Hand-over note after the visit to a contract packer of food and medicines.

They need a small six-axis articulated robot arm. It lifts packs off one belt, turns them over under a camera and sets them down on another. People do this now, in a cell that is hosed down with mild cleaning agents every shift.

What they ask for:
- Payload 4 kg, gripper included, with its centre of mass up to 75 mm ahead of the tool flange and 50 mm off its axis.
- Reach 515 mm from the shoulder pivot to the wrist centre, and work as close in as 160 mm.
- The base swings at least 200° each way. The forearm rolls more than one full turn.
- At least 400°/s at base and shoulder, 250°/s at the elbow, 450°/s at the wrist axes.
- Repeatability ±0.03 mm.
- IP67, 0 to 40 °C, two shifts a day.
- Two 4 mm air lines and eight wires for the gripper's supply and signals, available near the wrist. Nothing may hang along the arm and trap dirt.
- If the power fails it holds its load. After a three-week shutdown it still knows its position.

What it must fit:
- Their pedestal: four M8 bolts on a 160 mm square. A wall stands behind, so the fixed base may reach no more than 220 mm behind the turning axis, mating plugs not counted.
- Grippers to ISO 9409-1-31.5-4-M5.
- Our controller, with six 200 V servo amplifiers, in a dry cabinet outside the cell.
- At most 45 kg, so that two people can lift it.

We expect 400 a year. Making cost should stay under €8,000 without the controller.

We have turning, milling, sheet metal and assembly in house. Our suppliers cover moulding, forging, extrusion, printing, gears, rubber, plating, painting and castings of every usual kind.

# The design

**What the load asks of each joint**

The payload weighs 39.2 N. With an 85 mm wrist, its centre of mass lies up to √(160² + 50²) = 168 mm from the wrist centre. Link weights are estimates. Continuous drive torque is motor torque × ratio × 0.75, or the reducer's rating if that is lower.

- Base (J1): no weight to hold. The drive gives 51 N m continuous and 127 N m peak. Against about 3.5 kg m² at full stretch, the peak gives 36 rad/s².
- Shoulder (J2): about 27 N m of payload and 43 N m of links, 70 N m in all. A 400 W motor gives 1.27 × 80 × 0.75 = 76 N m; the reducer is rated at 82.
- Elbow (J3): 18 + 14 = 32 N m. A 100 W motor would give 0.32 × 120 × 0.75 = 29 N m and fail. The 150 W motor gives 43; the reducer takes 47.
- Forearm roll (J4): 7 N m against 16.
- Wrist pitch (J5): 7 N m against 11, the reducer's limit.
- Flange (J6): 2 N m against 6.

All six reducers are strain wave units with crossed roller bearings, because repeatability leaves no room for backlash at the output. At J2 the output is held by eight M8 screws on a 42 mm circle. At about 29 kN each, friction holds 8 × 29 × 0.15 × 21 = 730 N m against a peak of 178.

**Link lengths and the folded arm**

The upper arm is 235 mm long. The forearm runs 275 mm to the wrist centre and is set 50 mm off the elbow axis, so its effective length is 279.5 mm and the reach 514.5 mm.

An in-line forearm would be simpler. Folded to 161°, though, its centre line would lie only 33 mm from the arm's at 100 mm from the elbow, less than its own half depth of 46.5 mm. The offset and a scooped arm front let it fold, and the wrist then comes within 137 mm of the shoulder pivot.

**Where the six motors sit**

A J1 motor on the turning axis would block the way for cables. It stands 88 mm to the side instead and drives a hollow reducer by belt.

J2 is direct: reducer, adapter and motor lie in line through the upper arm. A 60 mm motor beside the 85 mm reducer would reach 102 mm up the arm, into the place of the J3 motor, and need a belt as well.

At the elbow, a 37 mm reducer and a 94 mm motor in line would take 131 of the fork's 144 mm and leave no room for a bearing and cables on the other side. The J3 motor therefore lies across the upper arm, 115 mm from the elbow axis, with a belt.

A J6 motor in the wrist needs 70 + 26.5 mm, more than the 85 mm available, and its cables would have to cross J5. Both wrist motors stay in the forearm. One belt drives J5; the other drives J6 through mitre gears on the J5 axis. Backlash of 0.1 mm at their 8 mm pitch radius becomes 0.014° after the 50:1 reducer, or 0.012 mm at 50 mm off axis. Pitching the wrist also turns the J6 input, which the controller cancels.

J2, J3 and J5 sit in forks, with the reducer on one side and a ball bearing on a hollow trunnion on the other. The ball bearing floats, so the two don't fight.

**Stopping after more than a turn**

A pin against a fixed block allows less than 360°. At J1 and J4 the pin pushes a loose slider along an arc until it meets a polyurethane buffer, which gives ±240° and ±200° of working range. J2, J3 and J5 have a pin in a groove with acetal buffers, backed at J2's forward end by an acetal block on the shoulder.

**Keeping water out**

Every joint has a seal with two opposed lips, one against water and one against grease. O-rings, and sealant at the tool flange, close the paths round it.

Covers must open for service, so I use gaskets, not liquid sealant. Closed-cell foam 2 mm thick is squeezed to 1.4 mm. Metal lands or a rebate set that gap, so screw torque can't crush the foam.

**Castings, and what 400 a year pays for**

Motors and reducers take 12.6 kg of the 45. Iron is 2.7 times as dense as aluminium, so the six links are A356. Milling the base from solid would start with a 22 kg block.

There are twelve different castings. Permanent dies for all of them would load the cost at 400 sets a year, so they are sand cast with cores and milled at the joints. That asks for link walls of 5 to 10 mm and 2 mm of machining stock. Shoulder, arm and forearm covers each fit left and right, which saves three patterns.

Flat lids are laser-cut 3 mm stainless steel, painted. It costs a little more than mild steel, which would rust wherever the paint chips. Hubs, trunnions and shafts are turned. The tool flange is turned stainless steel, and the hand plate is milled. The two input shafts are alike, and so are the two mitre shafts. Motors, reducers, belts, pulleys, gears, bearings, seals and connectors are bought.

**Cables through the joints**

Hoses in an outside conduit would trap dirt. The harness instead rises through the J1 reducer in an acetal sleeve of 23 mm bore, crosses J2 and J3 through the trunnions, and passes J4 in a sleeve of 16 mm bore. Free lengths of 480 mm at J1 and 388 mm at J4 keep the twist near 500° per metre. Air and signals end under the forearm, at outlets that look toward the wrist.

Behind the base, a 65 mm deep box carries the sockets. Three lithium cells inside it keep the encoders' turn counts: 6 Ah at 0.3 mA lasts 20,000 hours.

**Building it and getting back in**

The base gets its reducer and motor first, then the shoulder, and the harness is drawn through J1 while the deck is open. The upper arm drops into the shoulder's fork, and the J2 drive slides in from the right. Elbow, forearm and wrist follow; then the harness is plugged in, the origins are set with pins, and the covers go on for a leak test.

Belts are tensioned by motor plates in slots. The J4 motor stands on a removable spacer. With spacer, belt and tie bracket out, it tilts and leaves through the elbow cover's opening while the forearm stays on. Cells are changed one at a time.

**Check against the brief**

The model that follows doesn't have the changes asked for below. The J1 buffers, the axis limits, the outlets, the folded forearm's clearance, the sunk screws and the costing hold up its release.

- Payload with both offsets: met for holding at every axis but J2, with the links' weights estimated. J2 needs about 70 of its 76 N m at full stretch, a margin no larger than the error of those weights: to be tested, as is duty heating.
- Reach: met, 514.5 mm, which is 515 to the nearest millimetre. Close work: met, 137 mm.
- Base swing and forearm roll: met, ±240° and 400° in all.
- Speed at 6,000 rpm: met, with 441, 450, 300, 529, 624 and 720°/s from J1 to J6. Catalogues limit a greased size 25 reducer to about 5,600 rpm, which would hold J2 to 420°/s, still enough.
- Repeatability, IP67, resistance to the cleaners, temperature range and two-shift life: to be tested.
- Air and signals: partly met. Both air lines and all eight wires are there, but the outlets lie about 140 mm behind the wrist centre. Nothing hangs along the arm as far as the outlets, but leads from there to the gripper run under the forearm and cross the wrist outside. The outlets must move to the left forearm cover, beside the wrist, with only that cover drilled for them, so that one casting still serves both sides; room past the J6 belt and the folded upper arm has to be worked out.
- Power failure: every motor has a brake; holding is to be tested. Position memory: met.
- Pedestal and flange patterns: met, with four 9 mm holes on a 160 mm square and four M5 threads on a 31.5 mm circle. Rear overhang of the fixed base: met, 194 mm of the 220 over the sockets. The moving arm can reach the wall, so its program must keep it off.
- Controller: six 200 V motors, one per amplifier; met in voltage and number. Whether the amplifiers give the 7.8 A peaks of J1 and J2 and read these encoders, and whether controller and encoders can provide the safety-rated limits asked for below, must still be checked.
- Mass: met, 39 kg.
- Cost: not costed; the sum against €8,000 is still to be done. Sand patterns, shared covers and shafts, and flat lids serve it.

Weak spots, all still open:
- The J1 buffers take about 70 J by estimate. The stretched arm at its top speed of 450°/s (6,120 rpm at the motor) carries ½ × 3.5 × 7.85² = 108 J, so the controller must prevent a runaway. The buffers must also grow to take that energy and the motor's push; their size and the load on pin and slider have to be worked out, and may cost some of the swing beyond 200°. The stops at J2, J3 and J5 hold a stall, not a crash, and the pins reach them only 0.4 to 1° past the working range. The controller therefore needs safety-rated limits there that lower the permitted speed toward each stop, so that the axis can still brake before it.
- The folded forearm rolls past the upper arm with only about 2 mm to spare, which the tolerances of the castings, forearm covers included, may use up. They have to be summed, and the scoop deepened or the roll limited there to suit.
- The sunk screws of the shoulder and elbow covers and of the J2 stop and hand plate can hold water. Their seats must open to the side and drain, as the arm covers' do.

design.py (build123d, millimetres) builds the pieces and their assembly, and ends with product, the parts list, where each made piece names the folder of its shop programs. Its other words: bodies: what moves as one, the first standing still; joins: how the copies of a body hold; joints: a tree, each at 0 in the pose drawn; stops: copies that meet at the end of a range; couples: gears, screws, belts and cables; followers: pushed along until they touch; order: each copy with the way it comes from, and how far; show: about six seconds of the product at work; stands: false if it is held, hung or bolted down; mounted: what a wall, door or bench holds; yearly: how many are made in a year; spec: the ratings, loads, sizes and flows of such a product; drives: what moves each axis; tools: tool points with their payload; harnesses: wires and cables with their ends, holds and runs, cut to length. Part 1 of 5:

FILE: design.py
"""Six-axis arm of 4 kg payload and 515 mm reach, sealed version.

Each link has its own frame: X forward, Y to the robot's left, Z up. Covers, plates and drive parts are built on the face that carries them.
"""

import math
from collections import Counter, namedtuple
from functools import cache

from build123d import *


# ---------------------------------------------------------------- axes and pose
SHOULDER_HEIGHT, UPPER_ARM, ELBOW_OFFSET, FOREARM, WRIST = 350, 235, 50, 275, 85
POSE = {"J1": -15, "J2": -16, "J3": 106, "J4": 0, "J5": 42, "J6": 0}
RANGE = {"J1": (-240, 240), "J2": (-120, 125), "J3": (0, 161), "J4": (-200, 200), "J5": (-120, 120), "J6": (-360, 360)}
SPEED = {"J1": 450, "J2": 450, "J3": 300, "J4": 540, "J5": 623, "J6": 720}
PAYLOAD = 4
LEFT, RIGHT = 1, -1
SIDES = (LEFT, RIGHT)

# ---------------------------------------------------------------- shop sizes
STOCK, DRAFT, PRINT = 2, 1.2, 12  # machining stock, draft, and how far a core stands out of its casting
WALL, COVER_WALL, LID = 6, 3.5, 3
# Every cover is screwed down metal to metal: the cast ones stand on a land round each screw, the flat ones lie over a rebate.
GASKET_SHEET, GASKET, LAND, REBATE = 2, 1.4, 7, 6  # closed-cell sponge as cut, the room left for it, across a land, width of a rebate
RIM_STOCK, WINDOW_R = STOCK + GASKET, 8
GAP, BLEND = 1.5, 5  # between a fork and the link inside it; radius where two cast bodies meet
FIT, PRESS, LEAD = 0.04, 0.009, 0.5  # clearance off a spigot, interference of a support bearing's seat, lead-in chamfer
JOURNAL_FIT, PILOT_FIT = 0.004, 0.01  # k5, under the small bearings; H6/h5, on the pilots that centre a wave generator
PITCH = {3: 0.5, 4: 0.7, 5: 0.8, 6: 1, 8: 1.25, 10: 1}  # M10 is the fine thread of the fittings
CLEAR = {3: 3.4, 4: 4.5, 5: 5.5, 6: 6.6, 8: 9}
SOCKET_HEAD = {3: (5.5, 2.5), 4: (7, 3), 5: (8.5, 4), 6: (10, 5), 8: (13, 6)}  # ISO 4762: across the head, key
NOTCH, SCREW_BOSS = 12, 9  # width of a cover's screw pocket, radius of the boss behind it

# ---------------------------------------------------------------- base
FOOT, FOOT_R, FOOT_TOP, FOOT_RELIEF, FOOT_PAD, FOOT_HOLES = 200, 17, 16, 4, 44, 160
DATUM, DATUM_LENGTH = 102, 104
DRUM_R, DRUM_FOOT_R, COLLAR_TOP, BASE_TOP, BASE_WALL = 94.5, 98, 27, 190, 10
REAR_FACE, REAR_HALF, REAR_FLANGE, REAR_WINDOW = 108, 75, 16, (116, 100)
SCALLOP_Y, SCALLOP_TOP = 58, 94
SIDE_FACE, SIDE_HALF, SIDE_TOP, SIDE_WINDOW = 93, 47, 186, (66, 146)
BOX_MID, BOX_HIGH, BOX_DEEP, BOX_SLOPE, BOX_BACK = 100, 164, 65, (55, 45), 8
HOOD_MID, HOOD_HIGH, HOOD_DEEP = 102, 168, 36
BOX_SEAT = 7  # thickness under the screws of the connector box and the motor hood
BOTTOM_OPENING, BOTTOM_PLATE, BOTTOM_RECESS = 162, 192, 7
WELL_R, WELL_FLOOR = 66, 8
RAIL_X, RAIL_W, RAIL_END = 38, 12, 40

# ---------------------------------------------------------------- shoulder
SHOULDER_FOOT, SHOULDER_FLOOR = 191, 203
CHEEK_R, LOBE_R, LOBE_DROP, CHEEK_IN, CHEEK_FLOOR, CHEEK_FACE = 77, 48, 92, 72, 80, 98
DECK_Z, DECK_SLOPE, BROW_Z, BROW_SLOPE, DECK_OPENING, DECK_LID = 246, 16, 282, 20, 90, 108
LUG_X, LUG_Z, LUG_RUN_OUT = 68, (242, 286), 30
CHEEK_PAD, CHEEK_HOLE = (44, 0.5, 8), (-8, -79)  # the flat on top of each cheek: width, rise, blend; a thread in the right one's rim
SHOULDER_COVER_RISE, SHOULDER_COVER_CROWN = 15, 330
SHOULDER_PADS, PAD_HOLES, PAD_W, PAD_RISE = (-67, 126), 30, 13, 1.5
TEST_PORT = (80, 36)
HUB_SEAT, TRUNNION_SEAT, CHEEK_TIE = 86, 83, 105

# ---------------------------------------------------------------- upper arm
# The scoop from chin to top is deep enough for the folded forearm to roll in it
ARM_HALF, BARREL_R, CHIN, ARM_TOP, ARM_EDGE = 64, 75, (27, -31, 35), (-30, 123.5, 39), 7
CONE = ((48, 36), (CHEEK_R, 56))  # radius and half width at each end of the flare to the hubs
HUB_HALF = CHEEK_IN - GAP
FORK_R, FORK_LOBE_R, FORK_LEAN, FORK_IN, FORK_FACE = 60, 37, 14, 59.5, 72  # to pass the shoulder at J2 = -120
ARM_COVER_RISE, ARM_COVER_CROWN, ARM_COVER_SEAT = 24, 150, 8
ARM_PADS = [((-26, -15), (-26, 15)), ((80, 33), (106, 28.5)), ((80, -33), (106, -28.5))]
# The milled windows in line with the J3 motor, measured from its axis: start and end on each side, width, corner; end and width of the bay beyond them
ARM_WINDOW, ARM_WINDOW_W, ARM_WINDOW_R, ARM_BAY = {LEFT: (-28, 20), RIGHT: (-23.5, 23.5)}, 44, 5, (30, 26)
EAR = ((4, 50, 4), (52, 46, 4), (32, 69, 4), (3, 75, 4))  # cable lug behind the left fork
EAR_HOLES = [(8, 71), (22, 68)]
FORK_LOCK_HOLES, ELBOW_LOCK_FACE, ELBOW_LOCK_HOLES = [(42, -58), (56, -58)], 68, [(7, 9), (7, 23)]  # for the plate that locks J3 in transport

# ---------------------------------------------------------------- elbow
ELBOW_R, ELBOW_HALF, NECK_HALF, NECK_FACE, NECK_EDGE = 59, FORK_IN - GAP, 52, 73, 22
ELBOW_PROFILE = ((120, 27, 26), (120, 72, 26), (12, 23, 81), (-21, 44, 49), (-38, -4, 32), (30, -29, -30))
ORIGIN_BOSS = ((65, 47), (69, 65), (67, 83))  # radius and angle of its corners
SEAM_ANGLE, SEAM_DISTANCE, SEAM_MID = 45, 55, 24
SEAM_BOSS, TIE_BOSS = 15, 11  # widths of the bosses that carry the gasket's eyes and the earth screw, and of the tie bracket's
NECK_WALL = 7  # behind the J4 reducer
MOTOR_RIB, MOTOR_SPACER = 11, (13, 8, 4.2)  # width of the rib that carries the J4 motor plate; the spacer on it: width, thickness, the close holes that locate it

# ---------------------------------------------------------------- forearm and wrist
FOREARM_BACK = FOREARM - NECK_FACE - 1
FOREARM_R, FOREARM_FACE, FOREARM_EDGE, FOREARM_END_WALL = 46.5, 44, (1.5, 7), 11
WRIST_R, WRIST_HALF, WRIST_FACE = 45, 35, 38
CROTCH = ((60, 28), (73, 50))  # the fork's root, cut back for the swing of the flange
FOREARM_COVER_RISE, FOREARM_COVER_TAPER, FOREARM_COVER_SEAT, FOREARM_STUD_D, FOREARM_STUD_TOP = 19, 24, 8.5, 10, 19.2
FOREARM_STUDS, FOREARM_COVER_TAIL = [(108, 31), (108, -31)], (170, 55)  # the cover rounds down toward the elbow: from where, and on what radius
TOP_LID_MID, TOP_LID, TOP_WINDOW = 137, (126, 72), (98, 56)
HAND_PLATE_MID, HAND_PLATE, HAND_WINDOW, HAND_PLATE_T = 140, (100, 66), (76, 46), 4
HAND_BLOCK, HAND_STEP, OUTLET_SLOPE, OUTLET_PITCH = 8.5, -4, 15, 13  # the outlets look toward the wrist, so plug and hoses clear the upper arm with the elbow folded
HAND_BOSS = (-13, 29, 43, 9.5)  # behind the outlets: from, to, width, height
END_CAP, LEDGE = (60, 4), (-108, 18, 28)  # closes the driver's way to the J4 screws; the ledges for the harness ties
MOTOR_WINDOW_MID, MOTOR_WINDOW = 121, (111, 51)
SNOUT, SNOUT_R, BLOCK_T, CAP_FLANGE, CAP_END = (70, 66), 32.5, 8, 9, 70.5
FLANGE_D, FLANGE_T, FLANGE_BOSS, FLANGE_RECESS, FLANGE_PCD = 68, 10, 40, 20, 31.5  # ISO 9409-1-31.5-4-M5

# ---------------------------------------------------------------- drives
Motor = namedtuple("Motor", "watts torque amps square stator brake encoder pilot pcd screw shaft grams")
MOTOR_400 = Motor(400, 1.27, 2.6, 60, 56, 22, 14, 50, 70, 5, 14, 1600)
MOTOR_150 = Motor(150, 0.48, 1.2, 40, 62, 19, 13, 30, 46, 3, 8, 840)
MOTOR_100 = Motor(100, 0.32, 0.8, 40, 50, 19, 13, 30, 46, 3, 8, 680)
MOTOR_50 = Motor(50, 0.16, 0.8, 40, 38, 19, 13, 30, 46, 3, 8, 520)
MOTOR = {"J1": MOTOR_400, "J2": MOTOR_400, "J3": MOTOR_150, "J4": MOTOR_100, "J5": MOTOR_100, "J6": MOTOR_50}
MOTOR_FLANGE, MOTOR_PILOT, SOCKET_RISE, ENCODER_D = 5, 2.5, 4, 34

# A hub on a shaft's end is keyed, and an end screw clamps it against the shoulder. By the shaft: the shoulder's height and diameter, the hub's length, key (DIN 6885), screw.
Hub = namedtuple("Hub", "start shoulder length key screw")
HUB = {8: Hub(3, 12, 9, (2, 6), (3, 8)), 14: Hub(5, 18, 13.5, (5, 10), (5, 10))}
HUB_DRAW, KEY_SUNK = 0.5, 0.6  # the shaft ends short of the hub; the share of a key that lies in the shaft

# Strain wave gear sets of catalogue size and ratio, in plated housings made to order, with a sealed crossed roller bearing and grease ways.
# out_d, out_h: the output boss; case and out: bolt circle, count and thread; bore: the way for the cables.
Reducer = namedtuple("Reducer", "kind size ratio d length out_d out_h case out bore rated peak grams")
REDUCER = {
    "J1": Reducer("SHG", 25, 50, 110, 38, 90, 16, (102, 12, 4), (77, 12, 4), 29, 51, 127, 2100),
    "J2": Reducer("CSG", 25, 80, 85, 46, 60, 3, (96, 10, 5), (42, 8, 8), 0, 82, 178, 1500),
    "J3": Reducer("CSD", 25, 100, 85, 37, 60, 3, (77, 16, 3), (42, 8, 6), 0, 47, 110, 1200),
    "J4": Reducer("SHG", 17, 50, 80, 31, 65, 15, (73, 8, 3), (54, 12, 3), 19, 21, 44, 1000),
    "J5": Reducer("CSD", 17, 50, 62, 26.5, 40, 2, (55, 6, 3), (27, 8, 4), 0, 11, 23, 460),
    "J6": Reducer("CSD", 17, 50, 60, 26.5, 40, 2, (53, 6, 3), (30, 4, 4), 0, 11, 23, 440),
}
HOLLOW = {"J1": (38, 63, 60), "J4": (25, 50, 45)}  # hollow input shaft: diameter, length, and the pilot round it
HOLLOW_END, HOLLOW_WEB, J1_PULLEY_SCREWS, J4_PULLEY_HUB = 2, {"J1": 3, "J4": 1}, (33.5, 6), (14.5, 12)  # in their pulleys: the shaft's end, the web on it; the hub's end and its set screws
J2_FLANGE, J2_ADAPTER, J2_OUTPUT = (107, 10), (85, 4, 10), 96
SPLINE_PILOT, PILOT_DEPTH = {17: 45, 25: 66}, 1.5  # by size, the recess in a circular spline that is ground true to its teeth
EFFICIENCY, SPIGOT, CUP, CASE_THREAD, GENERATOR_HUB = 0.75, 3, 17, 8, (9, 15)

Belt = namedtuple("Belt", "pitch length width motor_teeth input_teeth")
BELT = {"J1": Belt(5, 340, 9, 25, 40), "J3": Belt(3, 312, 9, 25, 30), "J4": Belt(3, 195, 6, 27, 36), "J5": Belt(3, 354, 6, 26, 30), "J6": Belt(3, 249, 6, 25, 25)}
HTD = {3: (0.38, 0.85, 0.45, 1.25, 1.2), 5: (0.57, 1.55, 0.72, 2.15, 1.7)}  # ISO 13050: pitch line over the tips, radius of root and tip, depth, belt back
PLATE, TRACK, PULLEY_RIM, TENSION = 3, 2.5, 1, 3  # steel plates, where a pulley's teeth start, its flanges, travel in the slots
PLATE_T = {"J1": 5, "J3": 5, "J4": 5, "J5": PLATE, "J6": PLATE}
SEAL = {"J1": (90, 115, 7), "J2": (108, 120, 4), "J3": (85, 100, 7), "J4": (65, 82, 6), "J5": (62, 70, 4), "J6": (45, 60, 4)}
SUPPORT = {"J2": ("6816", 80, 100, 10, 7), "J3": ("6811", 55, 72, 9, 5), "J5": ("6807", 35, 47, 7, 4)}  # bearing, bore, outside, width, its seal's width
INPUT_BEARING, BELT_BEARING = (8, 16, 5), (8, 22, 7)  # 688 and 608
INPUT_HUB = HUB[INPUT_BEARING[0]]
INPUT_SEAL, MITRE_SEAL = (INPUT_HUB.shoulder, BELT_BEARING[1], 4), (INPUT_HUB.shoulder, INPUT_BEARING[1], 3)
HOUSING = {"J3": (104, 95, 4), "J5": (77, 70, 3)}  # input housing: flange, bolt circle, thread
RIM = {"J2": 3, "J3": 3, "J5": 2}  # flange of a housing or trunnion, under its screws
TRUNNION = {"J2": (102, 92, 6, 4, 72), "J3": (76, 66, 4, 4, 48), "J5": (50, 43, 4, 3, 14)}  # flange, bolt circle, count, thread, bore
HOUSING_T, BEARING_LIP, NOSE_D, INPUT_NOSE_D = 3, 1.5, 22, 26
MITRE_MODULE, MITRE_TEETH, MITRE_BACK, MITRE_BORE, MITRE_PIN_AT, MITRE_PIN = 0.8, 20, 18, 6, 13.5, (2, 12)
SHIM = (13, 15.9, 0.3)  # under each mitre shaft's thrust bearing: bore, outside, and the middle of its grades
SLEEVE = {"J1": (26, 23, 46, 72), "J4": (18, 16, 44, 53)}  # cable sleeve: outside, bore, flange, length
SLEEVE_FLANGE, SLEEVE_MOUTH = 2, 1.5
CORD, CRUSH, GLAND, GLAND_W = 1, 1.45, 0.8, 1.5  # O-ring; the chamfer that squeezes it by 15%; the groove that squeezes it by 20%
GREASE_PORT, GREASE_WAY = 4, 3  # thread of the nipples and relief plugs; bore of the ways in the reducers

# ---------------------------------------------------------------- end stops and origins
# A pin in one link runs in a groove in the next. At J2, J3 and J5 it beds in the hollow nose of a resin buffer at each end of the groove.
# J1 and J4 go more than a turn: their groove is a ring, and the pin pushes a slider along a deeper arc, against polyurethane buffers that lie under the ring.
# own, start: the pin's angle on its own face, and on the groove's with the axis at zero; overrun: degrees past the range.
Stop = namedtuple("Stop", "r pin length depth own start overrun")
END_STOP = {
    "J1": Stop(74, 12, 30, 3.5, 0, 0, 2),
    "J2": Stop(64, 10, 30, 8, 180, -90, 0.5),
    "J3": Stop(47.5, 10, 30, 8, -30, 150 + FORK_LEAN, 0.4),  # the pin beds before the folded forearm meets the upper arm, at any roll
    "J4": Stop(45.5, 4, 20, 3, -45, 45, 2),
    "J5": Stop(31, 6, 14, 5, 0, 180, 1),
}
STOP_PLAY, FACE_GAP, PIN_GRIP = 0.3, 1, 0.02  # round a pin; between the faces at J1 and J4; how far a through hole is reamed under its pin (P7)
BUFFER_WIDTH, BUFFER_ENDS = 1.4, (0.6, 2)  # of a resin buffer, in pin diameters: its width, and from the bedded pin to the centres of its ends
# half: degrees from a slider's middle to each end; the buffers' seats: radius, width, and length in degrees
Slider = namedtuple("Slider", "width half seat_r seat_w seat")
SLIDER = {"J1": Slider(24, 10, 74, 25, 30), "J4": Slider(4, 25, 46.6, 7, 22)}
SLIDER_T, BUFFER_T, BUFFER_WAIST = 12, 8, 0.8  # heights; the share of its seat's width that a soft buffer fills, which leaves it room to bulge
# At zero a setting pin passes from one link into the next: through holes, or at J4 and J6 in a pair of notches. Its diameter and radius:
ORIGIN = {"J1": (6, 86), "J2": (4, 67), "J3": (4, 63.6), "J4": (4, 45.5), "J5": (4, 40.5), "J6": (3, 33)}
J2_ORIGIN_ANGLE, J3_ORIGIN_ANGLE, J6_ORIGIN_ANGLE = 28, 86, 120


def pitch_d(pitch, teeth):
    return pitch * teeth / math.pi


def centres(axis):
    """Centre distance that the stock belt of this axis gives."""
    belt = BELT[axis]
    free = belt.length - belt.pitch * (belt.motor_teeth + belt.input_teeth) / 2
    return (free + math.sqrt(free**2 - 2 * pitch_d(belt.pitch, belt.input_teeth - belt.motor_teeth) ** 2)) / 4


# ---------------------------------------------------------------- fittings and electrics
BRACKET_T, BRACKET_W, BRACKET_FOOT, BRACKET_TONGUE, TIE_DEPTH, TIE_NOTCH = 2, 12, 9, 30, 24, (4, 1.5)
SADDLE, ELBOW_TIE, ELBOW_EARTH, HOSE = (16, 11, 7), (-3, 38.5, 210), (14, 41, 270), 4
CELL_D, CELL_LENGTH, CELL_PITCH, CELLS_AT, CELL_RISE = 14.5, 50, 23, (21, -24), 10  # IEC 60086 size AA, which is 13.7 to 14.5 across
CLIP_T, CLIP_LENGTH, CLIP_BORE, CLIP_HOLES = 0.4, 22, 13.3, 12  # the bore is that of the empty clip
BATTERY_PLATE, BATTERY_PLATE_AT, BATTERY_EARS = (92, 115), (8, 0), ((-22, 62), (47, 62))
# Molex Micro-Fit 3.0 panel plug 43020, for sheet of 1.4 to 2.5: pitch; what body and ears add to the length of a row, and their widths; the latch's notch
PLUG_SHEET, PLUG_PITCH, PLUG_BODY, PLUG_EARS, PLUG_LATCH = 2, 3, (4.2, 7.1), (7.9, 4.1), (2, 1.6)
# Each plug pair's place on its plate, and its contacts in a row
PANEL_PLUGS = {"power 1": ((-16, -27), 9), "power 2": ((-29, -27), 10), "signal 1": ((-16, 27), 8), "signal 2": ((-29, 27), 12)}
ARM_PLUGS = {"J2 motor": ((0.5, 11), 3), "J2 encoder": ((13, 9.5), 4), "J3 motor": ((13, -11), 3), "J3 encoder": ((0.5, -9.5), 4)}
ARM_PLUG_PLATE, ARM_PLUG_SCREWS = (-6, 6), (25, 7)  # its edge toward the harness, and how deep it lies in the left window
HAND_PLUG, HAND_PLUG_PLATE, HAND_PLUG_AT, HAND_PLUG_SCREWS = ((14, 0), 4), (26, 26), (161, -31, 90), 14
BASE_EARTHS = {"shoulder": -16, "arm": -27, "elbow": -38, "forearm": -49, "socket 1": 27, "socket 2": 38}  # a screw for each wire, under the rear window
BOARD, BOARD_T, BOARD_AT, BOARD_HOLES, STANDOFF, STANDOFF_D = (56, 36), 1.6, (23, 39), (48, 28), 6, 4.2
BOARD_SOCKETS = {"J1": (-11, -10), "J2": (0, -10), "J3": (11, -10), "J4": (0, 10)}
SOCKET_BORE, SOCKET_FLANGE, SOCKET_HOLES, SOCKETS, SOCKET_BACK, SOCKET_PITCH, SOCKET_T = 38, 46, 36, [(-26, 26), (-26, -26)], 9, 4, 4
CONTACTS = [(SOCKET_PITCH * (column - 2.5), SOCKET_PITCH * (row - 2.5)) for row in range(6) for column in range(6)] + [(0, side * 3.5 * SOCKET_PITCH) for side in SIDES]
AIR_INLETS, AIR_OUTLETS, HAND_SOCKET, UNION_LENGTH, UNION_D = [(-63, 12), (-63, -12)], [(0, OUTLET_PITCH), (0, -OUTLET_PITCH)], (0, 0), 12, 12
HEAT_PAD = (42, 34, 10)
STOP, STOP_AT, STOP_SEAT = (14, 26, 17.5), (71, -46), 6


# ---------------------------------------------------------------- sketches and features
BOTTOM = (Align.CENTER, Align.CENTER, Align.MIN)
CENTRE = [(0, 0)]


def polar(r, degrees):
    return r * math.cos(math.radians(degrees)), r * math.sin(math.radians(degrees))


def circle_of(pcd, count, start=None):
    """A bolt circle, which straddles the x axis unless it is given a start."""
    return [polar(pcd / 2, (180 / count if start is None else start) + 360 * k / count) for k in range(count)]


def both(*points):
    """Points and their images across the x axis."""
    return [(x, side * y) for x, y in points for side in (SIDES if y else (1,))]


def corners(length, width):
    return both((length / 2, width / 2), (-length / 2, width / 2))


def outline(rounds, inset=0):
    """The face that tangents and arcs enclose round circles (x, y, r), anticlockwise; a negative r is a hollow."""
    rounds = [(x, y, r - inset) for x, y, r in rounds]
    pairs = list(zip(rounds, rounds[1:] + rounds[:1]))
    normals = [math.degrees(math.atan2(b[1] - a[1], b[0] - a[0]) - math.acos((a[2] - b[2]) / math.dist(a[:2], b[:2]))) for a, b in pairs]
    on = lambda c, angle: Vector(c[:2]) + Vector(polar(c[2], angle))
    with BuildSketch() as sketch:
        with BuildLine():
            for k, (a, b) in enumerate(pairs):
                come, go = normals[k - 1], normals[k]
                turn = (go - come) % 360 if a[2] > 0 else -((come - go) % 360)
                ThreePointArc(on(a, come), on(a, come + turn / 2), on(a, go))
                Line(on(a, go), on(b, go))
        make_face()
    return sketch.sketch


def panel(length, width, r, at=(0, 0)):
    with BuildSketch() as sketch:
        with Locations(at):
            RectangleRounded(length, width, r) if r else Rectangle(length, width)
    return sketch.sketch


def discs(d, points=CENTRE):
    with BuildSketch() as sketch:
        with Locations(*points):
            Circle(d / 2)
    return sketch.sketch


def obround(a, b, width):
    return outline([(*a, width / 2), (*b, width / 2)])


def arc_slot(r, start, end, width):
    """A slot with round ends along a circle; a whole turn makes a ring."""
    if end - start == 360:
        return discs(2 * r + width) - discs(2 * r - width)
    with BuildSketch() as sketch:
        with BuildLine(mode=Mode.PRIVATE) as middle:
            CenterArc((0, 0), r, start, end - start)
        SlotArc(middle.edge(), width)
    return sketch.sketch


def sector(r, start, end, width):
    """A part of a ring, with square ends."""
    return arc_slot(r, 0, 360, width) & polygon([(0, 0), polar(2 * r, start), polar(2 * r, end)])


def polygon(points):
    area = sum(a[0] * b[1] - a[1] * b[0] for a, b in zip(points, points[1:] + points[:1]))
    with BuildSketch() as sketch:
        Polygon(*(points if area > 0 else points[::-1]), align=None)
    return sketch.sketch


def pad(plane, sketch, start, end, taper=0, mode=Mode.ADD):
    """Extrudes a sketch from one height over a plane to another, narrowing by the taper."""
    for face in (plane.offset(start) * sketch).faces():
        extrude(face if end > start else -face, abs(end - start), taper=taper, mode=mode)


def pocket(plane, sketch, start, end, taper=0):
    pad(plane, sketch, start, end, taper, Mode.SUBTRACT)


def turn(section, plane=Plane.XY, mode=Mode.ADD):
    """Revolves a section of (radius, height) points about the plane's normal."""
    revolve(plane.location * (Plane.XZ * polygon(section)), Axis(plane.origin, plane.z_dir), mode=mode)


def stepped(outside, inside=(), lead=LEAD):
    """Section of a turned piece. Each list runs start, diameter, height, diameter, ... end; every outer corner gets the lead-in."""
    chain = lambda s: [(s[k] / 2, s[k + j]) for k in range(1, len(s), 2) for j in (-1, 1)]
    sharp = chain(outside) + chain(inside or (outside[0], 0, outside[-1]))[::-1]
    section = []
    for a, b, c in zip(sharp[-1:] + sharp, sharp, sharp[1:] + sharp[:1]):
        come, go = Vector(b) - Vector(a), Vector(c) - Vector(b)
        if lead and b[0] and come.cross(go).Z > 0 and min(come.length, go.length) > 2.5 * lead:
            section += [(p.X, p.Y) for p in (Vector(b) - come.normalized() * lead, Vector(b) + go.normalized() * lead)]
        else:
            section.append(b)
    return section


def flank(side, y, centre=(0, 0), toward=(1, 0)):
    """A side face of a link, y from its middle: the origin on a joint's axis, x forward unless it is given another way."""
    return Plane((centre[0], side * y, centre[1]), (toward[0], 0, toward[1]), (0, side, 0))


# A machined feature. It goes down from its plane; over: metal that stands above the plane; cored: the hole that is there before, or the boss that stays.
Cut = namedtuple("Cut", "name kind plane points d depth over cored through lead", defaults=(0, 0, False, LEAD))
# A screwed joint: the tapped face, the pattern on it, the screw, and the thickness between that face and the heads.
Bolts = namedtuple("Bolts", "link face points size length grip head", defaults=("Cap screw",))


def faced(name, plane, length, width, at=(0, 0)):
    return Cut(name, "face", plane, [at], (length, width), 0, STOCK)


def machine(cuts):
    """Takes the machined features out of the part that is being built."""
    for cut in cuts:
        top = cut.over + 0.5 * bool(cut.over)
        if cut.kind == "face":
            pocket(cut.plane, panel(*cut.d, 0, cut.points[0]), 0, top)
        elif cut.kind == "groove":
            turn(stepped((-cut.depth, cut.d + GLAND_W, 0), (-cut.depth, cut.d - GLAND_W, 0), 0), cut.plane, Mode.SUBTRACT)
        elif cut.kind == "slot":
            for a, b in cut.points:
                pocket(cut.plane, obround(a, b, cut.d), -cut.depth, top)
        elif cut.kind == "arc":
            pocket(cut.plane, arc_slot(*cut.points[0], cut.d), -cut.depth, top)
        elif cut.kind == "lands":
            pocket(cut.plane, discs(3 * FOOT) - discs(cut.d, cut.points), -cut.depth, top)
        elif cut.kind == "chamfer":
            turn([(0, 0), (cut.d / 2 + cut.lead, 0), (cut.d / 2, -cut.lead), (0, -cut.lead)], cut.plane, Mode.SUBTRACT)
        else:
            r, floor = cut.d / 2, -cut.depth
            section = [(r + cut.lead, top), (r, -cut.lead)] if cut.kind == "bore" and cut.lead else [(r, top)]
            section.append((r, floor))
            core = cut.cored / 2 * (cut.kind == "boss")
            if cut.kind == "tap" and not cut.through:
                r -= PITCH[cut.d] / 2
                section += [(r, floor), (r, floor := floor - 2 * PITCH[cut.d])]
            if cut.kind == "ream" and not cut.through:
                section += [(r - 0.1, floor), (r - 0.1, floor := floor - 1)]
            with BuildPart(mode=Mode.PRIVATE) as tool:
                turn([(core, top), *section, (core, floor)])
            add([tool.part.moved(cut.plane.location * Pos(*point)) for point in cut.points], mode=Mode.SUBTRACT)


def casting(skin, room, cuts):
    with BuildPart() as part:
        add(skin)
        add(room, mode=Mode.SUBTRACT)
        machine(cuts)
    return part.part


def turned(section, cuts=()):
    with BuildPart() as part:
        turn(section)
        machine(cuts)
    return part.part


def sheet(sketch, thickness, cuts=()):
    with BuildPart() as part:
        extrude(sketch, thickness, dir=(0, 0, 1))
        machine(cuts)
    return part.part


# ---------------------------------------------------------------- frames of the links, and their faces
FRAME = {"base": Rot(0, 0, -90)}
FRAME["shoulder"] = FRAME["base"] * Rot(0, 0, POSE["J1"])
FRAME["upper arm"] = FRAME["shoulder"] * Pos(0, 0, SHOULDER_HEIGHT) * Rot(0, POSE["J2"], 0)
FRAME["elbow"] = FRAME["upper arm"] * Pos(0, 0, UPPER_ARM) * Rot(0, POSE["J3"] - 90, 0)
FRAME["forearm"] = FRAME["elbow"] * Pos(FOREARM, 0, ELBOW_OFFSET) * Rot(POSE["J4"], 0, 0)
FRAME["wrist"] = FRAME["forearm"] * Rot(0, POSE["J5"], 0)
FRAME["flange"] = FRAME["wrist"] * Rot(POSE["J6"], 0, 0)


def level(z, x=0):
    return Plane((x, 0, z), (1, 0, 0), (0, 0, 1))


def ahead(x, z=0):
    """A face across a link that looks forward, with its x downward."""
    return Plane((x, 0, z), (0, 0, -1), (1, 0, 0))


def back_of(plane):
    return Plane(plane.origin, plane.x_dir, -plane.z_dir)


def shifted(plane, x, y=0, degrees=0):
    return Plane(plane.location * Pos(x, y) * Rot(0, 0, degrees))


def cheek(side, y=CHEEK_FACE):
    return flank(side, y, (0, SHOULDER_HEIGHT), (0, -1))


def fork(side, y=FORK_FACE):
    return flank(side, y, (0, UPPER_ARM), polar(1, -90 - FORK_LEAN))


def jaw(side, y=FOREARM_FACE):
    return flank(side, y, toward=(-1, 0))


UNDERSIDE = back_of(level(0))
REAR = Plane((-REAR_FACE, 0, BOX_MID), (0, 0, 1), (-1, 0, 0))
SIDE = Plane((0, -SIDE_FACE, HOOD_MID), (0, 0, 1), (0, -1, 0))
DECK = Plane(Pos(0, 0, DECK_Z) * Rot(0, -DECK_SLOPE, 0))
BROW = Plane(Pos(0, 0, BROW_Z) * Rot(0, BROW_SLOPE, 0))
SEAM = Plane(Rot(0, -SEAM_ANGLE, 0) * Pos(SEAM_MID, 0, SEAM_DISTANCE))
FOREARM_TOP = level(FOREARM_R + 0.5, -TOP_LID_MID)
FOREARM_BOTTOM = back_of(level(-FOREARM_R - 0.5, -HAND_PLATE_MID))

CHEEK = ((0, 0, CHEEK_R), (LOBE_DROP, 0, LOBE_R))
FORK = ((0, 0, FORK_R), (centres("J3"), 0, FORK_LOBE_R))
ARM_PROFILE = ((0, 0, BARREL_R), CHIN, ARM_TOP)

BOX_SCREWS = both((-74, 68), (-2, 68), (74, 68))
HOOD_SCREWS = both((-77, 40), (-15, 40), (67, 40))
SHOULDER_SCREWS = both(*[(x, PAD_HOLES / 2) for x in SHOULDER_PADS])
ARM_SCREWS = both((-53, 0), (50, 44.5), (123, 30.5))
ELBOW_SCREWS = corners(56, 82)
FOREARM_SCREWS = both((-37, 0), (66, 38), (186, 38))  # clear of the J5 reducer
FOREARM_LANDS = [(FOREARM_SCREWS[0][0] - 0.8, 0), *FOREARM_SCREWS[1:]]  # the nose land stands outward, for a wider gasket toward the reducer

# The output face of each reducer (z toward its input), and the face of each motor plate (z along the shaft, x from the reducer to the motor)
CARRIER = {"J1": "base", "J2": "upper arm", "J3": "upper arm", "J4": "elbow", "J5": "forearm", "J6": "wrist"}
MOTOR_LINK = {**CARRIER, "J6": "forearm"}
J6_INPUT = FOREARM_FACE - HOUSING_T
OUTPUT = {
    "J1": Plane((0, 0, SHOULDER_FOOT + SPIGOT), (0, -1, 0), (0, 0, -1)),
    "J2": flank(LEFT, -J2_OUTPUT, toward=polar(1, 198)),
    "J3": fork(RIGHT).offset(-1 - REDUCER["J3"].length),
    "J4": back_of(ahead(NECK_FACE + 1 + SPIGOT, ELBOW_OFFSET)),
    "J5": jaw(RIGHT).offset(-1 - REDUCER["J5"].length),
    "J6": back_of(ahead(J6_INPUT + REDUCER["J6"].length)),
}
INPUT = {axis: plane.offset(REDUCER[axis].length) for axis, plane in OUTPUT.items()}
PULLEY_START = {axis: HUB[MOTOR[axis].shaft].start for axis in BELT}
DRIVE = {
    "J1": back_of(OUTPUT["J1"].offset(HOLLOW["J1"][1] + HOLLOW_END + PULLEY_START["J1"])),
    "J2": back_of(INPUT["J2"].offset(J2_ADAPTER[2])),
    "J3": fork(RIGHT),
    "J4": back_of(OUTPUT["J4"].offset(HOLLOW["J4"][1] + HOLLOW_END + PULLEY_START["J4"])),
    "J5": jaw(RIGHT),
    "J6": jaw(LEFT),
}
SOCKET_TURN = {"J1": 90, "J2": 180, "J3": -90, "J4": 90, "J5": 180, "J6": 0}
ROTOR_AT = {axis: shifted(plane, centres(axis) if axis in BELT else 0) for axis, plane in DRIVE.items()}
MOTOR_AT = {axis: shifted(plane, 0, 0, SOCKET_TURN[axis]) for axis, plane in ROTOR_AT.items()}
EARS = {"J1": both((-42, RAIL_X), (-26, RAIL_X)), "J3": both((-47, 25), (-26, 25)), "J4": [(-46, 26), (-22, 26)], "J5": both((0, 31)), "J6": both((0, 31))}
TRUNNION_AT = {"J2": ("shoulder", cheek(LEFT, TRUNNION_SEAT)), "J3": ("upper arm", fork(LEFT)), "J5": ("forearm", jaw(LEFT))}
SUPPORT_AT = {"J2": ("upper arm", flank(LEFT, HUB_HALF)), "J3": ("elbow", flank(LEFT, ELBOW_HALF)), "J5": ("wrist", flank(LEFT, WRIST_HALF))}
SEAL_AT = {
    "J1": ("base", level(BASE_TOP)),
    "J2": ("upper arm", flank(RIGHT, HUB_HALF)),
    "J3": ("elbow", flank(RIGHT, ELBOW_HALF)),
    "J4": ("elbow", ahead(NECK_FACE, ELBOW_OFFSET)),
    "J5": ("wrist", flank(RIGHT, WRIST_HALF)),
    "J6": ("wrist", ahead(CAP_END)),
}
GROOVE_AT = {**SUPPORT_AT, "J1": ("shoulder", back_of(level(SHOULDER_FOOT))), "J4": SEAL_AT["J4"]}
PIN_AT = {**TRUNNION_AT, "J1": SEAL_AT["J1"], "J2": ("shoulder", cheek(LEFT)), "J4": ("forearm", back_of(ahead(-FOREARM_BACK)))}
# Each reducer is greased through the first of two ports, with the second open; only those of J6 are outside, and both are plugged
GREASE = {
    "J1": ("base", flank(RIGHT, WELL_R - 1.5, (0, INPUT["J1"].origin.Z - WELL_FLOOR / 2), (0, 1)), both((0, 6))),
    "J2": ("shoulder", cheek(RIGHT, J2_OUTPUT), both((0, 7))),
    "J3": ("upper arm", DRIVE["J3"].offset(RIM["J3"]), both(polar(24, 120))),
    "J4": ("elbow", INPUT["J4"].offset(NECK_WALL - STOCK), both((-27, 10))),
    "J5": ("forearm", DRIVE["J5"].offset(RIM["J5"]), both(polar(19.5, 120))),
    "J6": ("wrist", level(SNOUT[0] / 2, WRIST_FACE + BLOCK_T + 5), both((0, 10))),
}
WRIST_FILLER = Plane(Rot(0, 160, 0) * Pos(0, 0, WRIST_R))  # the mitre gears dip in semi-fluid grease, which fills two thirds of their room
OUTLET_FACE = Plane(Pos(HAND_STEP, 0, 1) * Rot(0, 90 - OUTLET_SLOPE, 0))
HUB_FLANGE, HUB_PCD, HUB_WEB, HUB_END = (125, 5), 117, 4, 66
OUTPUT_WALL = {"J1": SHOULDER_FLOOR - SHOULDER_FOOT - SPIGOT, "J3": 7, "J4": FOREARM_END_WALL - SPIGOT, "J5": 4, "J6": 13}
BOX_REAR = REAR.offset(GASKET + BOX_DEEP)
HAND_FACE = Plane(FOREARM_BOTTOM.location * OUTLET_FACE.location)
BATTERY_FACE = REAR.offset(PLUG_SHEET)
REAR_SILL = shifted(REAR, -REAR_WINDOW[0] / 2 - 7)
BOARD_FACE = shifted(REAR.offset(STANDOFF), *BOARD_AT)
BOTTOM_SCREWS = circle_of(BOTTOM_PLATE - 10, 8)
DECK_SCREWS = corners(DECK_LID - 14, DECK_LID - 14)
TOP_LID_SCREWS = corners(TOP_LID[0] - 12, TOP_LID[1] - 12)
HAND_SCREWS = corners(HAND_PLATE[0] - 13, HAND_PLATE[1] - 13)
SNOUT_SCREWS = corners(SNOUT[0] - 13, SNOUT[1] - 12)
BATTERY_SCREWS = both(*BATTERY_EARS)
CELLS = [(CELLS_AT[0], CELLS_AT[1] + k * CELL_PITCH) for k in (1, 0, -1)]
CLIP_SCREWS = [(x + side * CLIP_HOLES / 2, y) for x, y in CELLS for side in SIDES]
STOP_SCREWS = both((0, STOP[1] / 2 - 6.5))


def case_holes(axis):
    return circle_of(*REDUCER[axis].case[:2])


def output_holes(axis):
    """At J6 the dowel takes the first place of the circle."""
    return circle_of(*REDUCER[axis].out[:2], 0)[1:] if axis == "J6" else circle_of(*REDUCER[axis].out[:2])


def housing_holes(axis):
    return circle_of(HOUSING[axis][1], 6)


# The face of the next link that each reducer's output bears on, with z into that link
DRIVEN = {
    "J1": ("shoulder", level(SHOULDER_FOOT + SPIGOT)),
    "J2": ("shoulder", cheek(RIGHT, J2_OUTPUT)),
    "J3": ("elbow", flank(LEFT, OUTPUT["J3"].origin.Y)),
    "J4": ("forearm", ahead(SPIGOT - FOREARM_BACK)),
    "J5": ("wrist", flank(LEFT, OUTPUT["J5"].origin.Y)),
    "J6": ("flange", back_of(OUTPUT["J6"])),
}
# Screws on the outside are stainless A4; the others are zinc flake coated, of class 12.9 (button heads 10.9). All are set with thread locker.
# Under the wrist's belts the heads are low. The nose screws' holes go through to the wet side: they have sealing washers and thread sealant.
BOLTS = {
    "J1 case": Bolts("base", back_of(INPUT["J1"]), case_holes("J1"), 4, 30, REDUCER["J1"].length - REDUCER["J1"].out_h),
    "J2 case": Bolts("upper arm", back_of(INPUT["J2"].offset(J2_ADAPTER[1])), case_holes("J2"), 5, 22, J2_FLANGE[1] + J2_ADAPTER[1]),
    "J3 case": Bolts("upper arm", INPUT["J3"], case_holes("J3"), 3, 10, RIM["J3"] + 1),
    "J4 case": Bolts("elbow", back_of(INPUT["J4"]), case_holes("J4"), 3, 22, REDUCER["J4"].length - REDUCER["J4"].out_h),
    "J5 case": Bolts("forearm", INPUT["J5"], case_holes("J5"), 3, 10, RIM["J5"] + 1, "Button screw"),
    "J6 case": Bolts("wrist", INPUT["J6"], case_holes("J6"), 3, 10, 5, "Button screw"),
    "J1 output": Bolts(*DRIVEN["J1"], output_holes("J1"), 4, 16, OUTPUT_WALL["J1"]),
    "J2 output": Bolts(*DRIVEN["J2"], output_holes("J2"), 8, 16, HUB_WEB),
    "J3 output": Bolts(*DRIVEN["J3"], output_holes("J3"), 6, 16, OUTPUT_WALL["J3"]),
    "J4 output": Bolts(*DRIVEN["J4"], output_holes("J4"), 3, 14, OUTPUT_WALL["J4"]),
    "J5 output": Bolts(*DRIVEN["J5"], output_holes("J5"), 4, 10, OUTPUT_WALL["J5"], "Button screw"),
    "J6 output": Bolts(*DRIVEN["J6"], output_holes("J6"), 4, 20, OUTPUT_WALL["J6"], "Cap screw A4"),
    "J1 pulley": Bolts("base", OUTPUT["J1"].offset(HOLLOW["J1"][1]), circle_of(*J1_PULLEY_SCREWS), 3, 8, HOLLOW_WEB["J1"]),
    "J2 hub": Bolts("shoulder", cheek(RIGHT, HUB_SEAT), circle_of(HUB_PCD, 12, 0), 4, 12, HUB_FLANGE[1]),
    "J3 housing": Bolts("upper arm", DRIVE["J3"], housing_holes("J3"), 4, 10, RIM["J3"]),
    "J5 housing": Bolts("forearm", DRIVE["J5"], housing_holes("J5"), 3, 6, RIM["J5"], "Button screw"),
    **{f"{axis} trunnion": Bolts(*TRUNNION_AT[axis], circle_of(*sizes[1:3]), sizes[3], {"J2": 8, "J3": 10, "J5": 6}[axis], RIM[axis], "Button screw" if axis == "J5" else "Cap screw") for axis, sizes in TRUNNION.items()},
    **{f"{axis} motor": Bolts(MOTOR_LINK[axis], back_of(ROTOR_AT[axis]), circle_of(m.pcd, 4), m.screw, MOTOR_FLANGE + PLATE_T.get(axis, 9), MOTOR_FLANGE) for axis, m in MOTOR.items()},
    **{f"{axis} plate": Bolts(MOTOR_LINK[axis], ROTOR_AT[axis], EARS[axis], 4, PLATE_T[axis] + 7, PLATE_T[axis], "Washer screw") for axis in ("J3", "J5", "J6")},
    **{f"{axis} plate": Bolts(MOTOR_LINK[axis], back_of(ROTOR_AT[axis].offset(grip)), [(x, -y) for x, y in EARS[axis]], 4, grip + 7, grip, "Washer screw") for axis, grip in (("J1", PLATE_T["J1"]), ("J4", PLATE_T["J4"] + MOTOR_SPACER[1]))},
    "snout": Bolts("wrist", ahead(WRIST_FACE), SNOUT_SCREWS, 4, 25, BLOCK_T + CAP_FLANGE, "Hex screw A4"),
    "bottom plate": Bolts("base", UNDERSIDE.offset(-BOTTOM_RECESS), BOTTOM_SCREWS, 4, 10, PLATE, "Button screw A4"),
    "bonding screw": Bolts("base", level(BASE_TOP - 2), [(7 - REAR_FACE, REAR_HALF - 7)], 4, 6, 0, "Hex screw A4"),  # for the cell's earth strap
    "connector box": Bolts("base", REAR, BOX_SCREWS, 4, 16, GASKET + BOX_SEAT, "Cap screw A4"),
    "motor hood": Bolts("base", SIDE, HOOD_SCREWS, 4, 16, GASKET + BOX_SEAT, "Cap screw A4"),
    "deck lid": Bolts("shoulder", DECK, DECK_SCREWS, 4, 10, LID, "Hex screw A4"),
    "J2 stop": Bolts("shoulder", shifted(BROW, *STOP_AT), STOP_SCREWS, 4, 12, STOP_SEAT, "Cap screw A4"),
    **{f"shoulder cover {side}": Bolts("shoulder", cheek(side), SHOULDER_SCREWS, 4, 20, GASKET + SHOULDER_COVER_RISE - 3, "Cap screw A4") for side in SIDES},
    **{f"arm cover {side}": Bolts("upper arm", fork(side), ARM_SCREWS, 4, 16, GASKET + ARM_COVER_SEAT, "Hex screw A4") for side in SIDES},
    "elbow cover": Bolts("elbow", SEAM, ELBOW_SCREWS, 4, 16, GASKET + BOX_SEAT, "Cap screw A4"),
    **{f"forearm cover {side}": Bolts("forearm", jaw(side), FOREARM_SCREWS[1:], 4, 16, GASKET + FOREARM_COVER_SEAT, "Hex screw A4") for side in SIDES},
    **{f"nose screw {side}": Bolts("forearm", jaw(side), FOREARM_SCREWS[:1], 4, 16, GASKET + FOREARM_COVER_SEAT, "Sealing screw A4") for side in SIDES},
    "forearm lid": Bolts("forearm", FOREARM_TOP, TOP_LID_SCREWS, 4, 10, LID, "Hex screw A4"),
    "hand plate": Bolts("forearm", FOREARM_BOTTOM, HAND_SCREWS, 4, 10, HAND_PLATE_T, "Button screw A4"),
    **{f"socket {k}": Bolts("base", shifted(BOX_REAR, *at), corners(SOCKET_HOLES, SOCKET_HOLES), 3, 8, SOCKET_T, "Cap screw A4") for k, at in enumerate(SOCKETS, 1)},
    "battery plate": Bolts("base", REAR, BATTERY_SCREWS, 4, 10, PLUG_SHEET, "Button screw"),
    "arm plugs": Bolts("upper arm", shifted(fork(LEFT, FORK_FACE - ARM_PLUG_PLATE[1]), centres("J3")), both(ARM_PLUG_SCREWS), 3, 8, PLUG_SHEET),
    "hand plug": Bolts("forearm", shifted(jaw(LEFT), *HAND_PLUG_AT), both((0, HAND_PLUG_SCREWS / 2)), 3, 8, PLUG_SHEET),
    "cell clips": Bolts("base", BATTERY_FACE, CLIP_SCREWS, 3, 6, CLIP_T, "Button screw"),
    "board": Bolts("base", BOARD_FACE, corners(*BOARD_HOLES), 3, 6, BOARD_T, "Button screw"),
    "base tie": Bolts("base", REAR_SILL, CENTRE, 4, 8, BRACKET_T, "Button screw"),
    **{f"earth of {name}": Bolts("base", shifted(REAR_SILL, 0, y), CENTRE, 4, 8, 0.8, "Button screw") for name, y in BASE_EARTHS.items()},
    "shoulder tie": Bolts("shoulder", shifted(cheek(LEFT, TRUNNION_SEAT), CHEEK_TIE), CENTRE, 4, 8, BRACKET_T, "Button screw"),
    "shoulder earth": Bolts("shoulder", shifted(cheek(LEFT, TRUNNION_SEAT), 88, 0, 90), CENTRE, 4, 6, 0.8, "Button screw"),
    "arm tie": Bolts("upper arm", shifted(fork(LEFT), centres("J3") - 35), CENTRE, 4, 8, BRACKET_T, "Button screw"),
    "arm earth": Bolts("upper arm", shifted(fork(LEFT), 66, 24), CENTRE, 4, 8, 0.8, "Button screw"),
    "elbow tie": Bolts("elbow", shifted(SEAM, *ELBOW_TIE), CENTRE, 4, 8, BRACKET_T, "Button screw"),
    "elbow earth": Bolts("elbow", shifted(SEAM, *ELBOW_EARTH), CENTRE, 4, 8, 0.8, "Button screw"),
    "forearm earth": Bolts("forearm", shifted(jaw(LEFT), 135, 31), CENTRE, 4, 6, 0.8, "Button screw"),
    "cheek saddle": Bolts("shoulder", shifted(cheek(LEFT, TRUNNION_SEAT), 70), CENTRE, 4, 8, 2, "Button screw"),
    "fork saddle": Bolts("upper arm", shifted(fork(LEFT), 60), CENTRE, 4, 8, 2, "Button screw"),
    **{f"{name} saddle": Bolts("forearm", shifted(level(LEDGE[2]), *at), CENTRE, 4, 8, 2, "Button screw") for name, at in zip(("return", "forearm"), both(LEDGE[:2]))},
}
# Where water or grease could pass a lip seal by: the O-ring's bore, its link, and the face that it lies under
O_RINGS = {
    **{f"{axis} trunnion": (SUPPORT[axis][1], *TRUNNION_AT[axis]) for axis in TRUNNION},
    **{f"{axis} case": (REDUCER[axis].d - 1.5 * CORD, CARRIER[axis], INPUT[axis]) for axis in HOUSING},  # on a step of the case, against the cheek's bore
    **{f"{axis} housing": (SPLINE_PILOT[REDUCER[axis].size] + 2, CARRIER[axis], back_of(INPUT[axis])) for axis in HOUSING},  # between the grease and the screws
    "J1 output": (85, "shoulder", back_of(DRIVEN["J1"][1])),
    "J2 case": (80, "upper arm", back_of(INPUT["J2"])),
    "J2 adapter": (J2_ADAPTER[0], *BOLTS["J2 case"][:2]),
    "J2 motor": (55, *BOLTS["J2 motor"][:2]),
    "J2 hub": (SEAL["J2"][0], *BOLTS["J2 hub"][:2]),
    "J4 output": (60, "forearm", back_of(DRIVEN["J4"][1])),
    "J6 block": (REDUCER["J6"].d, *BOLTS["snout"][:2]),
    "J6 cap": (REDUCER["J6"].d, "wrist", back_of(ahead(WRIST_FACE + BLOCK_T))),
    **{f"socket {k}": (SOCKET_BORE, *BOLTS[f"socket {k}"][:2]) for k in (1, 2)},
}


def tapped(name, through=0, spare=1.2):
    """The threaded holes of a screwed joint: blind, with spare thread under the screw, or through a wall of that thickness."""
    b = BOLTS[name]
    return Cut(name.rstrip(" -12") if name[0].islower() else name, "tap", b.face, b.points, b.size, through or round(b.length - b.grip + spare, 1), through=bool(through))


def cleared(name, plane, points, size, thickness):
    return Cut(name, "drill", plane, points, CLEAR[size], thickness, through=True)


def ring_groove(plane, ring):
    return Cut("O-ring groove", "groove", plane, CENTRE, O_RINGS[ring][0] + CORD, GLAND)


def round_about(start, end, half):
    """Four slots, end to end round a rectangle."""
    a, b, d, c = both((end, half), (start, half))
    return [(a, b), (b, c), (c, d), (d, a)]

def rebate(plane, window):
    """The step round a window in which a flat lid's gasket lies."""
    x, y = (size / 2 - WINDOW_R for size in window)
    return Cut("gasket rebate", "slot", plane, round_about(-x, x, y), 2 * (WINDOW_R + REBATE), GASKET)


def subtended(stop, distance):
    return 2 * math.degrees(math.asin(distance / 2 / stop.r))


def slider_travel(axis):
    """Degrees each way from the middle of its arc."""
    stop = END_STOP[axis]
    return RANGE[axis][1] + stop.overrun - 180 + SLIDER[axis].half + subtended(stop, stop.pin) / 2


def soft_seats(axis):
    """For each buffer of a slider: the angle of its face, and the way that it lies from there."""
    return [(END_STOP[axis].start + 180 + way * (slider_travel(axis) + SLIDER[axis].half), way) for way in (-1, 1)]


def resin_seats(axis):
    """For each buffer of a pin: the place of the bedded pin, with x along the buffer, which is a chord of the groove's circle."""
    stop, (low, high) = END_STOP[axis], RANGE[axis]
    chord = 90 + subtended(stop, BUFFER_ENDS[1] * stop.pin) / 2
    return [Rot(0, 0, stop.start - end + way * stop.overrun) * Pos(stop.r, 0) * Rot(0, 0, way * chord) for end, way in ((high, -1), (low, 1))]


def stop_groove(axis):
    stop, plane, (low, high) = END_STOP[axis], GROOVE_AT[axis][1], RANGE[axis]
    if axis in SLIDER:
        slider, deep, play = SLIDER[axis], stop.depth + STOP_PLAY + BUFFER_T, 2 * STOP_PLAY + 0.2
        return [
            Cut("stop groove", "arc", plane, [(stop.r, 0, 360)], stop.pin + play, stop.depth),
            Cut("slider's arc", "arc", plane, [(stop.r, *(face for face, _ in soft_seats(axis)))], slider.width + play, deep),
            *(Cut("buffer seat", "arc", plane, [(slider.seat_r, *sorted((face, face + way * slider.seat)))], slider.seat_w, deep) for face, way in soft_seats(axis)),
        ]
    seats = [[tuple((seat * Pos(k * stop.pin, 0)).position)[:2] for k in BUFFER_ENDS] for seat in resin_seats(axis)]
    return [
        Cut("buffer seats", "slot", plane, seats, BUFFER_WIDTH * stop.pin, stop.depth),
        Cut("stop groove", "arc", plane, [(stop.r, stop.start - high - stop.overrun, stop.start - low + stop.overrun)], stop.pin + 2 * STOP_PLAY, stop.depth),
    ]


def stop_pin_hole(axis, wall=0):
    """Blind at J1 and J4; through the cheek of a fork, where the pin goes in after the link."""
    stop = END_STOP[axis]
    return Cut("stop pin", "ream", PIN_AT[axis][1], [polar(stop.r, stop.own)], stop.pin - PIN_GRIP * bool(wall), wall or stop.length - stop.depth - FACE_GAP + STOP_PLAY, through=bool(wall))


def origin_hole(axis, plane, degrees, depth, through=False):
    d, r = ORIGIN[axis]
    return Cut(f"{axis} origin", "ream", plane, [polar(r, degrees)], d, depth, through=through)


def origin_notch(axis, plane, degrees, depth):
    d, r = ORIGIN[axis]
    return Cut(f"{axis} origin", "slot", plane, [(polar(r, degrees), polar(r + 1.5 * d, degrees))], d, depth)


def grease_ports(axis, wall, plane=None):
    return Cut("grease ports", "tap", plane or GREASE[axis][1], GREASE[axis][2], GREASE_PORT, wall, through=True)


def grease_seats(axis):
    return Cut("nipple seats", "spot", GREASE[axis][1].offset(STOCK), GREASE[axis][2], 2 * GREASE_PORT + 1, STOCK)


def reducer_bore(axis, wall, cored=0):
    """The bore through a fork's right cheek, which locates the reducer's case and takes its O-ring."""
    return Cut(f"{axis} reducer pilot", "bore", DRIVE[axis], CENTRE, REDUCER[axis].d + FIT, wall, cored=cored, through=True)


def arm_window(side):
    """On the right the bay lets the motor's sockets and leads pass; on the left it is the ledge for the plug plate."""
    plane, (start, end), (bay, width), r, wall = shifted(fork(side), centres("J3")), ARM_WINDOW[side], ARM_BAY, ARM_WINDOW_R, FORK_FACE - ARM_HALF + WALL + 1
    return [
        Cut("motor window", "slot", plane, round_about(start + r, end - r, ARM_WINDOW_W / 2 - r), 2 * r, wall + STOCK),
        Cut("window's bay", "slot", plane, round_about(end - r, bay - r, width / 2 - r), 2 * r, ARM_PLUG_PLATE[1] if side == LEFT else wall + STOCK),
    ]


def support_seat(axis, cored):
    """The bore for a support bearing and its seal, and the way through behind its shoulder."""
    *_, outside, width, seal = SUPPORT[axis]
    plane = SUPPORT_AT[axis][1]
    return [
        Cut(f"{axis} support bearing seat", "bore", plane, CENTRE, outside - PRESS, width + seal, cored=cored),
        Cut(f"{axis} bearing shoulder", "pocket", plane.offset(-width - seal), CENTRE, outside - 5, 5, cored=cored),
    ]


def output_cup(axis, cored):
    """The pocket in which a link takes a reducer: seal seat, clearance, pilot and screw holes."""
    unit, plane = REDUCER[axis], SEAL_AT[axis][1]
    seat = back_of(DRIVEN[axis][1])
    deep = abs(plane.origin.Y - seat.origin.Y) - unit.out_h + 0.5
    _, seal_d, seal_w = SEAL[axis]
    return [
        Cut(f"{axis} seal seat", "bore", plane, CENTRE, seal_d, seal_w, cored=cored),
        Cut(f"{axis} reducer clearance", "pocket", plane.offset(-seal_w), CENTRE, unit.d + 1, deep - seal_w - STOCK, cored=cored),
        Cut(f"{axis} pocket floor", "pocket", plane.offset(STOCK - deep), CENTRE, unit.d + 1, STOCK),
        Cut(f"{axis} output pilot", "bore", plane.offset(-deep), CENTRE, unit.out_d + FIT, unit.out_h - 0.5),
        cleared(f"{axis} output", seat, output_holes(axis), unit.out[2], OUTPUT_WALL[axis] + STOCK),
        Cut(f"{axis} screw seats", "spot", DRIVEN[axis][1].offset(OUTPUT_WALL[axis] + STOCK), output_holes(axis), SOCKET_HEAD[unit.out[2]][0] + 1.5, STOCK, 0.5),
    ]


# ---------------------------------------------------------------- the outside of the links and covers, as cast
@cache
def base_skin():
    with BuildPart() as part:
        rear = REAR_FACE + STOCK
        pad(Plane.XY, panel(rear + 4, 2 * REAR_HALF + 4, 3, (-rear / 2 - 2, 0)), FOOT_RELIEF, BASE_TOP - 2, DRAFT / 2)
        fillet(part.edges().group_by(Axis.Z)[-1], 1)
        for side in SIDES:  # scallops that let a key reach the rear foot bolts
            scallop = [(side * y, z) for y, z in ((SCALLOP_Y, 0), (FOOT / 2, 0), (FOOT / 2, SCALLOP_TOP + 25), (SCALLOP_Y, SCALLOP_TOP - 17))]
            pocket(Plane.YZ, polygon(scallop), REAR_FLANGE - REAR_FACE, 1)
        pad(SIDE, panel(SIDE_TOP - FOOT_RELIEF - 2, 2 * SIDE_HALF, 4, ((SIDE_TOP + FOOT_RELIEF + 2) / 2 - HOOD_MID, 0)), -40, STOCK)
        turn([(0, FOOT_RELIEF), (DATUM - 0.3, FOOT_RELIEF), (DATUM - 0.8, COLLAR_TOP - 4), (DRUM_FOOT_R, COLLAR_TOP), (DRUM_R, BASE_TOP + STOCK), (0, BASE_TOP + STOCK)])
        fillet([part.edges().sort_by_distance((side * SIDE_HALF, -math.sqrt(DRUM_R**2 - SIDE_HALF**2), HOOD_MID))[0] for side in SIDES], BLEND)
        for flange in (REAR, SIDE):
            pocket(flange, panel(2 * FOOT, FOOT, 0), STOCK, 20)
        with BuildPart():
            pad(Plane.XY, panel(FOOT, FOOT, FOOT_R), FOOT_RELIEF, FOOT_TOP, DRAFT)
            fillet(edges().group_by(Axis.Z)[-1], 2)
        for corner in corners(FOOT - FOOT_PAD, FOOT - FOOT_PAD):
            pad(Plane.XY, panel(FOOT_PAD, FOOT_PAD, FOOT_R, corner), FOOT_RELIEF, -STOCK, 2 * DRAFT)
        for degrees in (0, 90):  # datum strips at the front and on the left
            pad(shifted(Plane.XY, 0, 0, degrees), panel(12, DATUM_LENGTH, 1, (DATUM + STOCK - 6, 0)), FOOT_RELIEF, FOOT_TOP - 2.5, DRAFT)
    return part.part


@cache
def shoulder_skin():
    with BuildPart() as part:
        pad(Plane.XY, discs(2 * DRUM_R), SHOULDER_FOOT - STOCK, BROW_Z)
        pocket(DECK, panel(300, 300, 0), -1, 100)
        pocket(BROW, panel(300, 300, 0), 0, 100)
        fillet(part.edges().filter_by(GeomType.ELLIPSE), 3)
        pad(DECK, panel(DECK_LID, DECK_LID, 8), -WALL, STOCK)
        for side in SIDES:
            with BuildPart():
                pad(cheek(side, 0), outline(CHEEK), CHEEK_IN, CHEEK_FACE + STOCK)
                (foot, top), (flat, rise, r) = (SHOULDER_HEIGHT - z for z in LUG_Z), CHEEK_PAD
                lug = [(foot - 3, 3, 3), (foot - 3, LUG_X - 3, 3), (top - LUG_RUN_OUT, LUG_X - 3, 3), (top, 3, 3)]
                pad(cheek(side, 0), outline([(x, -side * y, r) for x, y, r in lug][::-side]), CHEEK_IN, CHEEK_FACE - 2)  # seat of the lifting bracket, which runs out into the rim
                crest = [(r - CHEEK_R - rise, y, r) for y in (flat / 2, -flat / 2)]
                pad(cheek(side, 0), outline([*crest, (0, 0, CHEEK_R - 0.5)]), CHEEK_IN, CHEEK_FACE + STOCK)
            fillet(part.edges().sort_by_distance((0, side * DRUM_R, SHOULDER_HEIGHT - LOBE_DROP - LOBE_R))[0], 3)
    return part.part


@cache
def upper_arm_skin():
    with BuildPart() as part:
        pad(Plane.XZ, outline(ARM_PROFILE), -ARM_HALF, ARM_HALF)
        fillet(part.edges().filter_by(Axis.Y, reverse=True), ARM_EDGE)
        with BuildPart():  # the flares to the hubs, blended into the body
            (r0, y0), (r1, y1) = CONE
            r, y = 6 * r1 - 5 * r0, 6 * y1 - 5 * y0
            pad(Plane.XZ, outline(ARM_PROFILE), 0, 1 - y)
            turn([(0, y0), (r0, y0), (r, y), (0, y)], flank(LEFT, 0, toward=(0, 1)))
            fillet(edges(Select.NEW), 2 * BLEND)
            pad(flank(LEFT, 0, toward=(0, 1)), discs(2 * CHEEK_R), 0, HUB_HALF + STOCK, mode=Mode.INTERSECT)
            mirror(about=Plane.XZ)
        for side in SIDES:
            pad(fork(side, 0), outline(FORK), FORK_IN, FORK_FACE + STOCK)
        pad(fork(LEFT, 0), outline(EAR), FORK_IN, FORK_FACE + STOCK)
        pad(fork(LEFT, 0), panel(30, 20, 3, (48, -53)), FORK_FACE - WALL, FORK_FACE + STOCK)  # lug for the J3 shipping lock; the folded forearm passes inside it
    return part.part


def elbow_body(inset=0):
    """The rounded housing along J4, which runs on over the elbow's cover."""
    with BuildPart() as part:
        pad(Plane.XZ, outline(ELBOW_PROFILE, inset), 0, NECK_HALF - inset, DRAFT)
        fillet(part.faces().sort_by(Axis.Y)[0].edges(), NECK_EDGE - inset)
        mirror(about=Plane.XZ)
        split(bisect_by=ahead(NECK_FACE + STOCK), keep=Keep.BOTTOM)
    return part.part
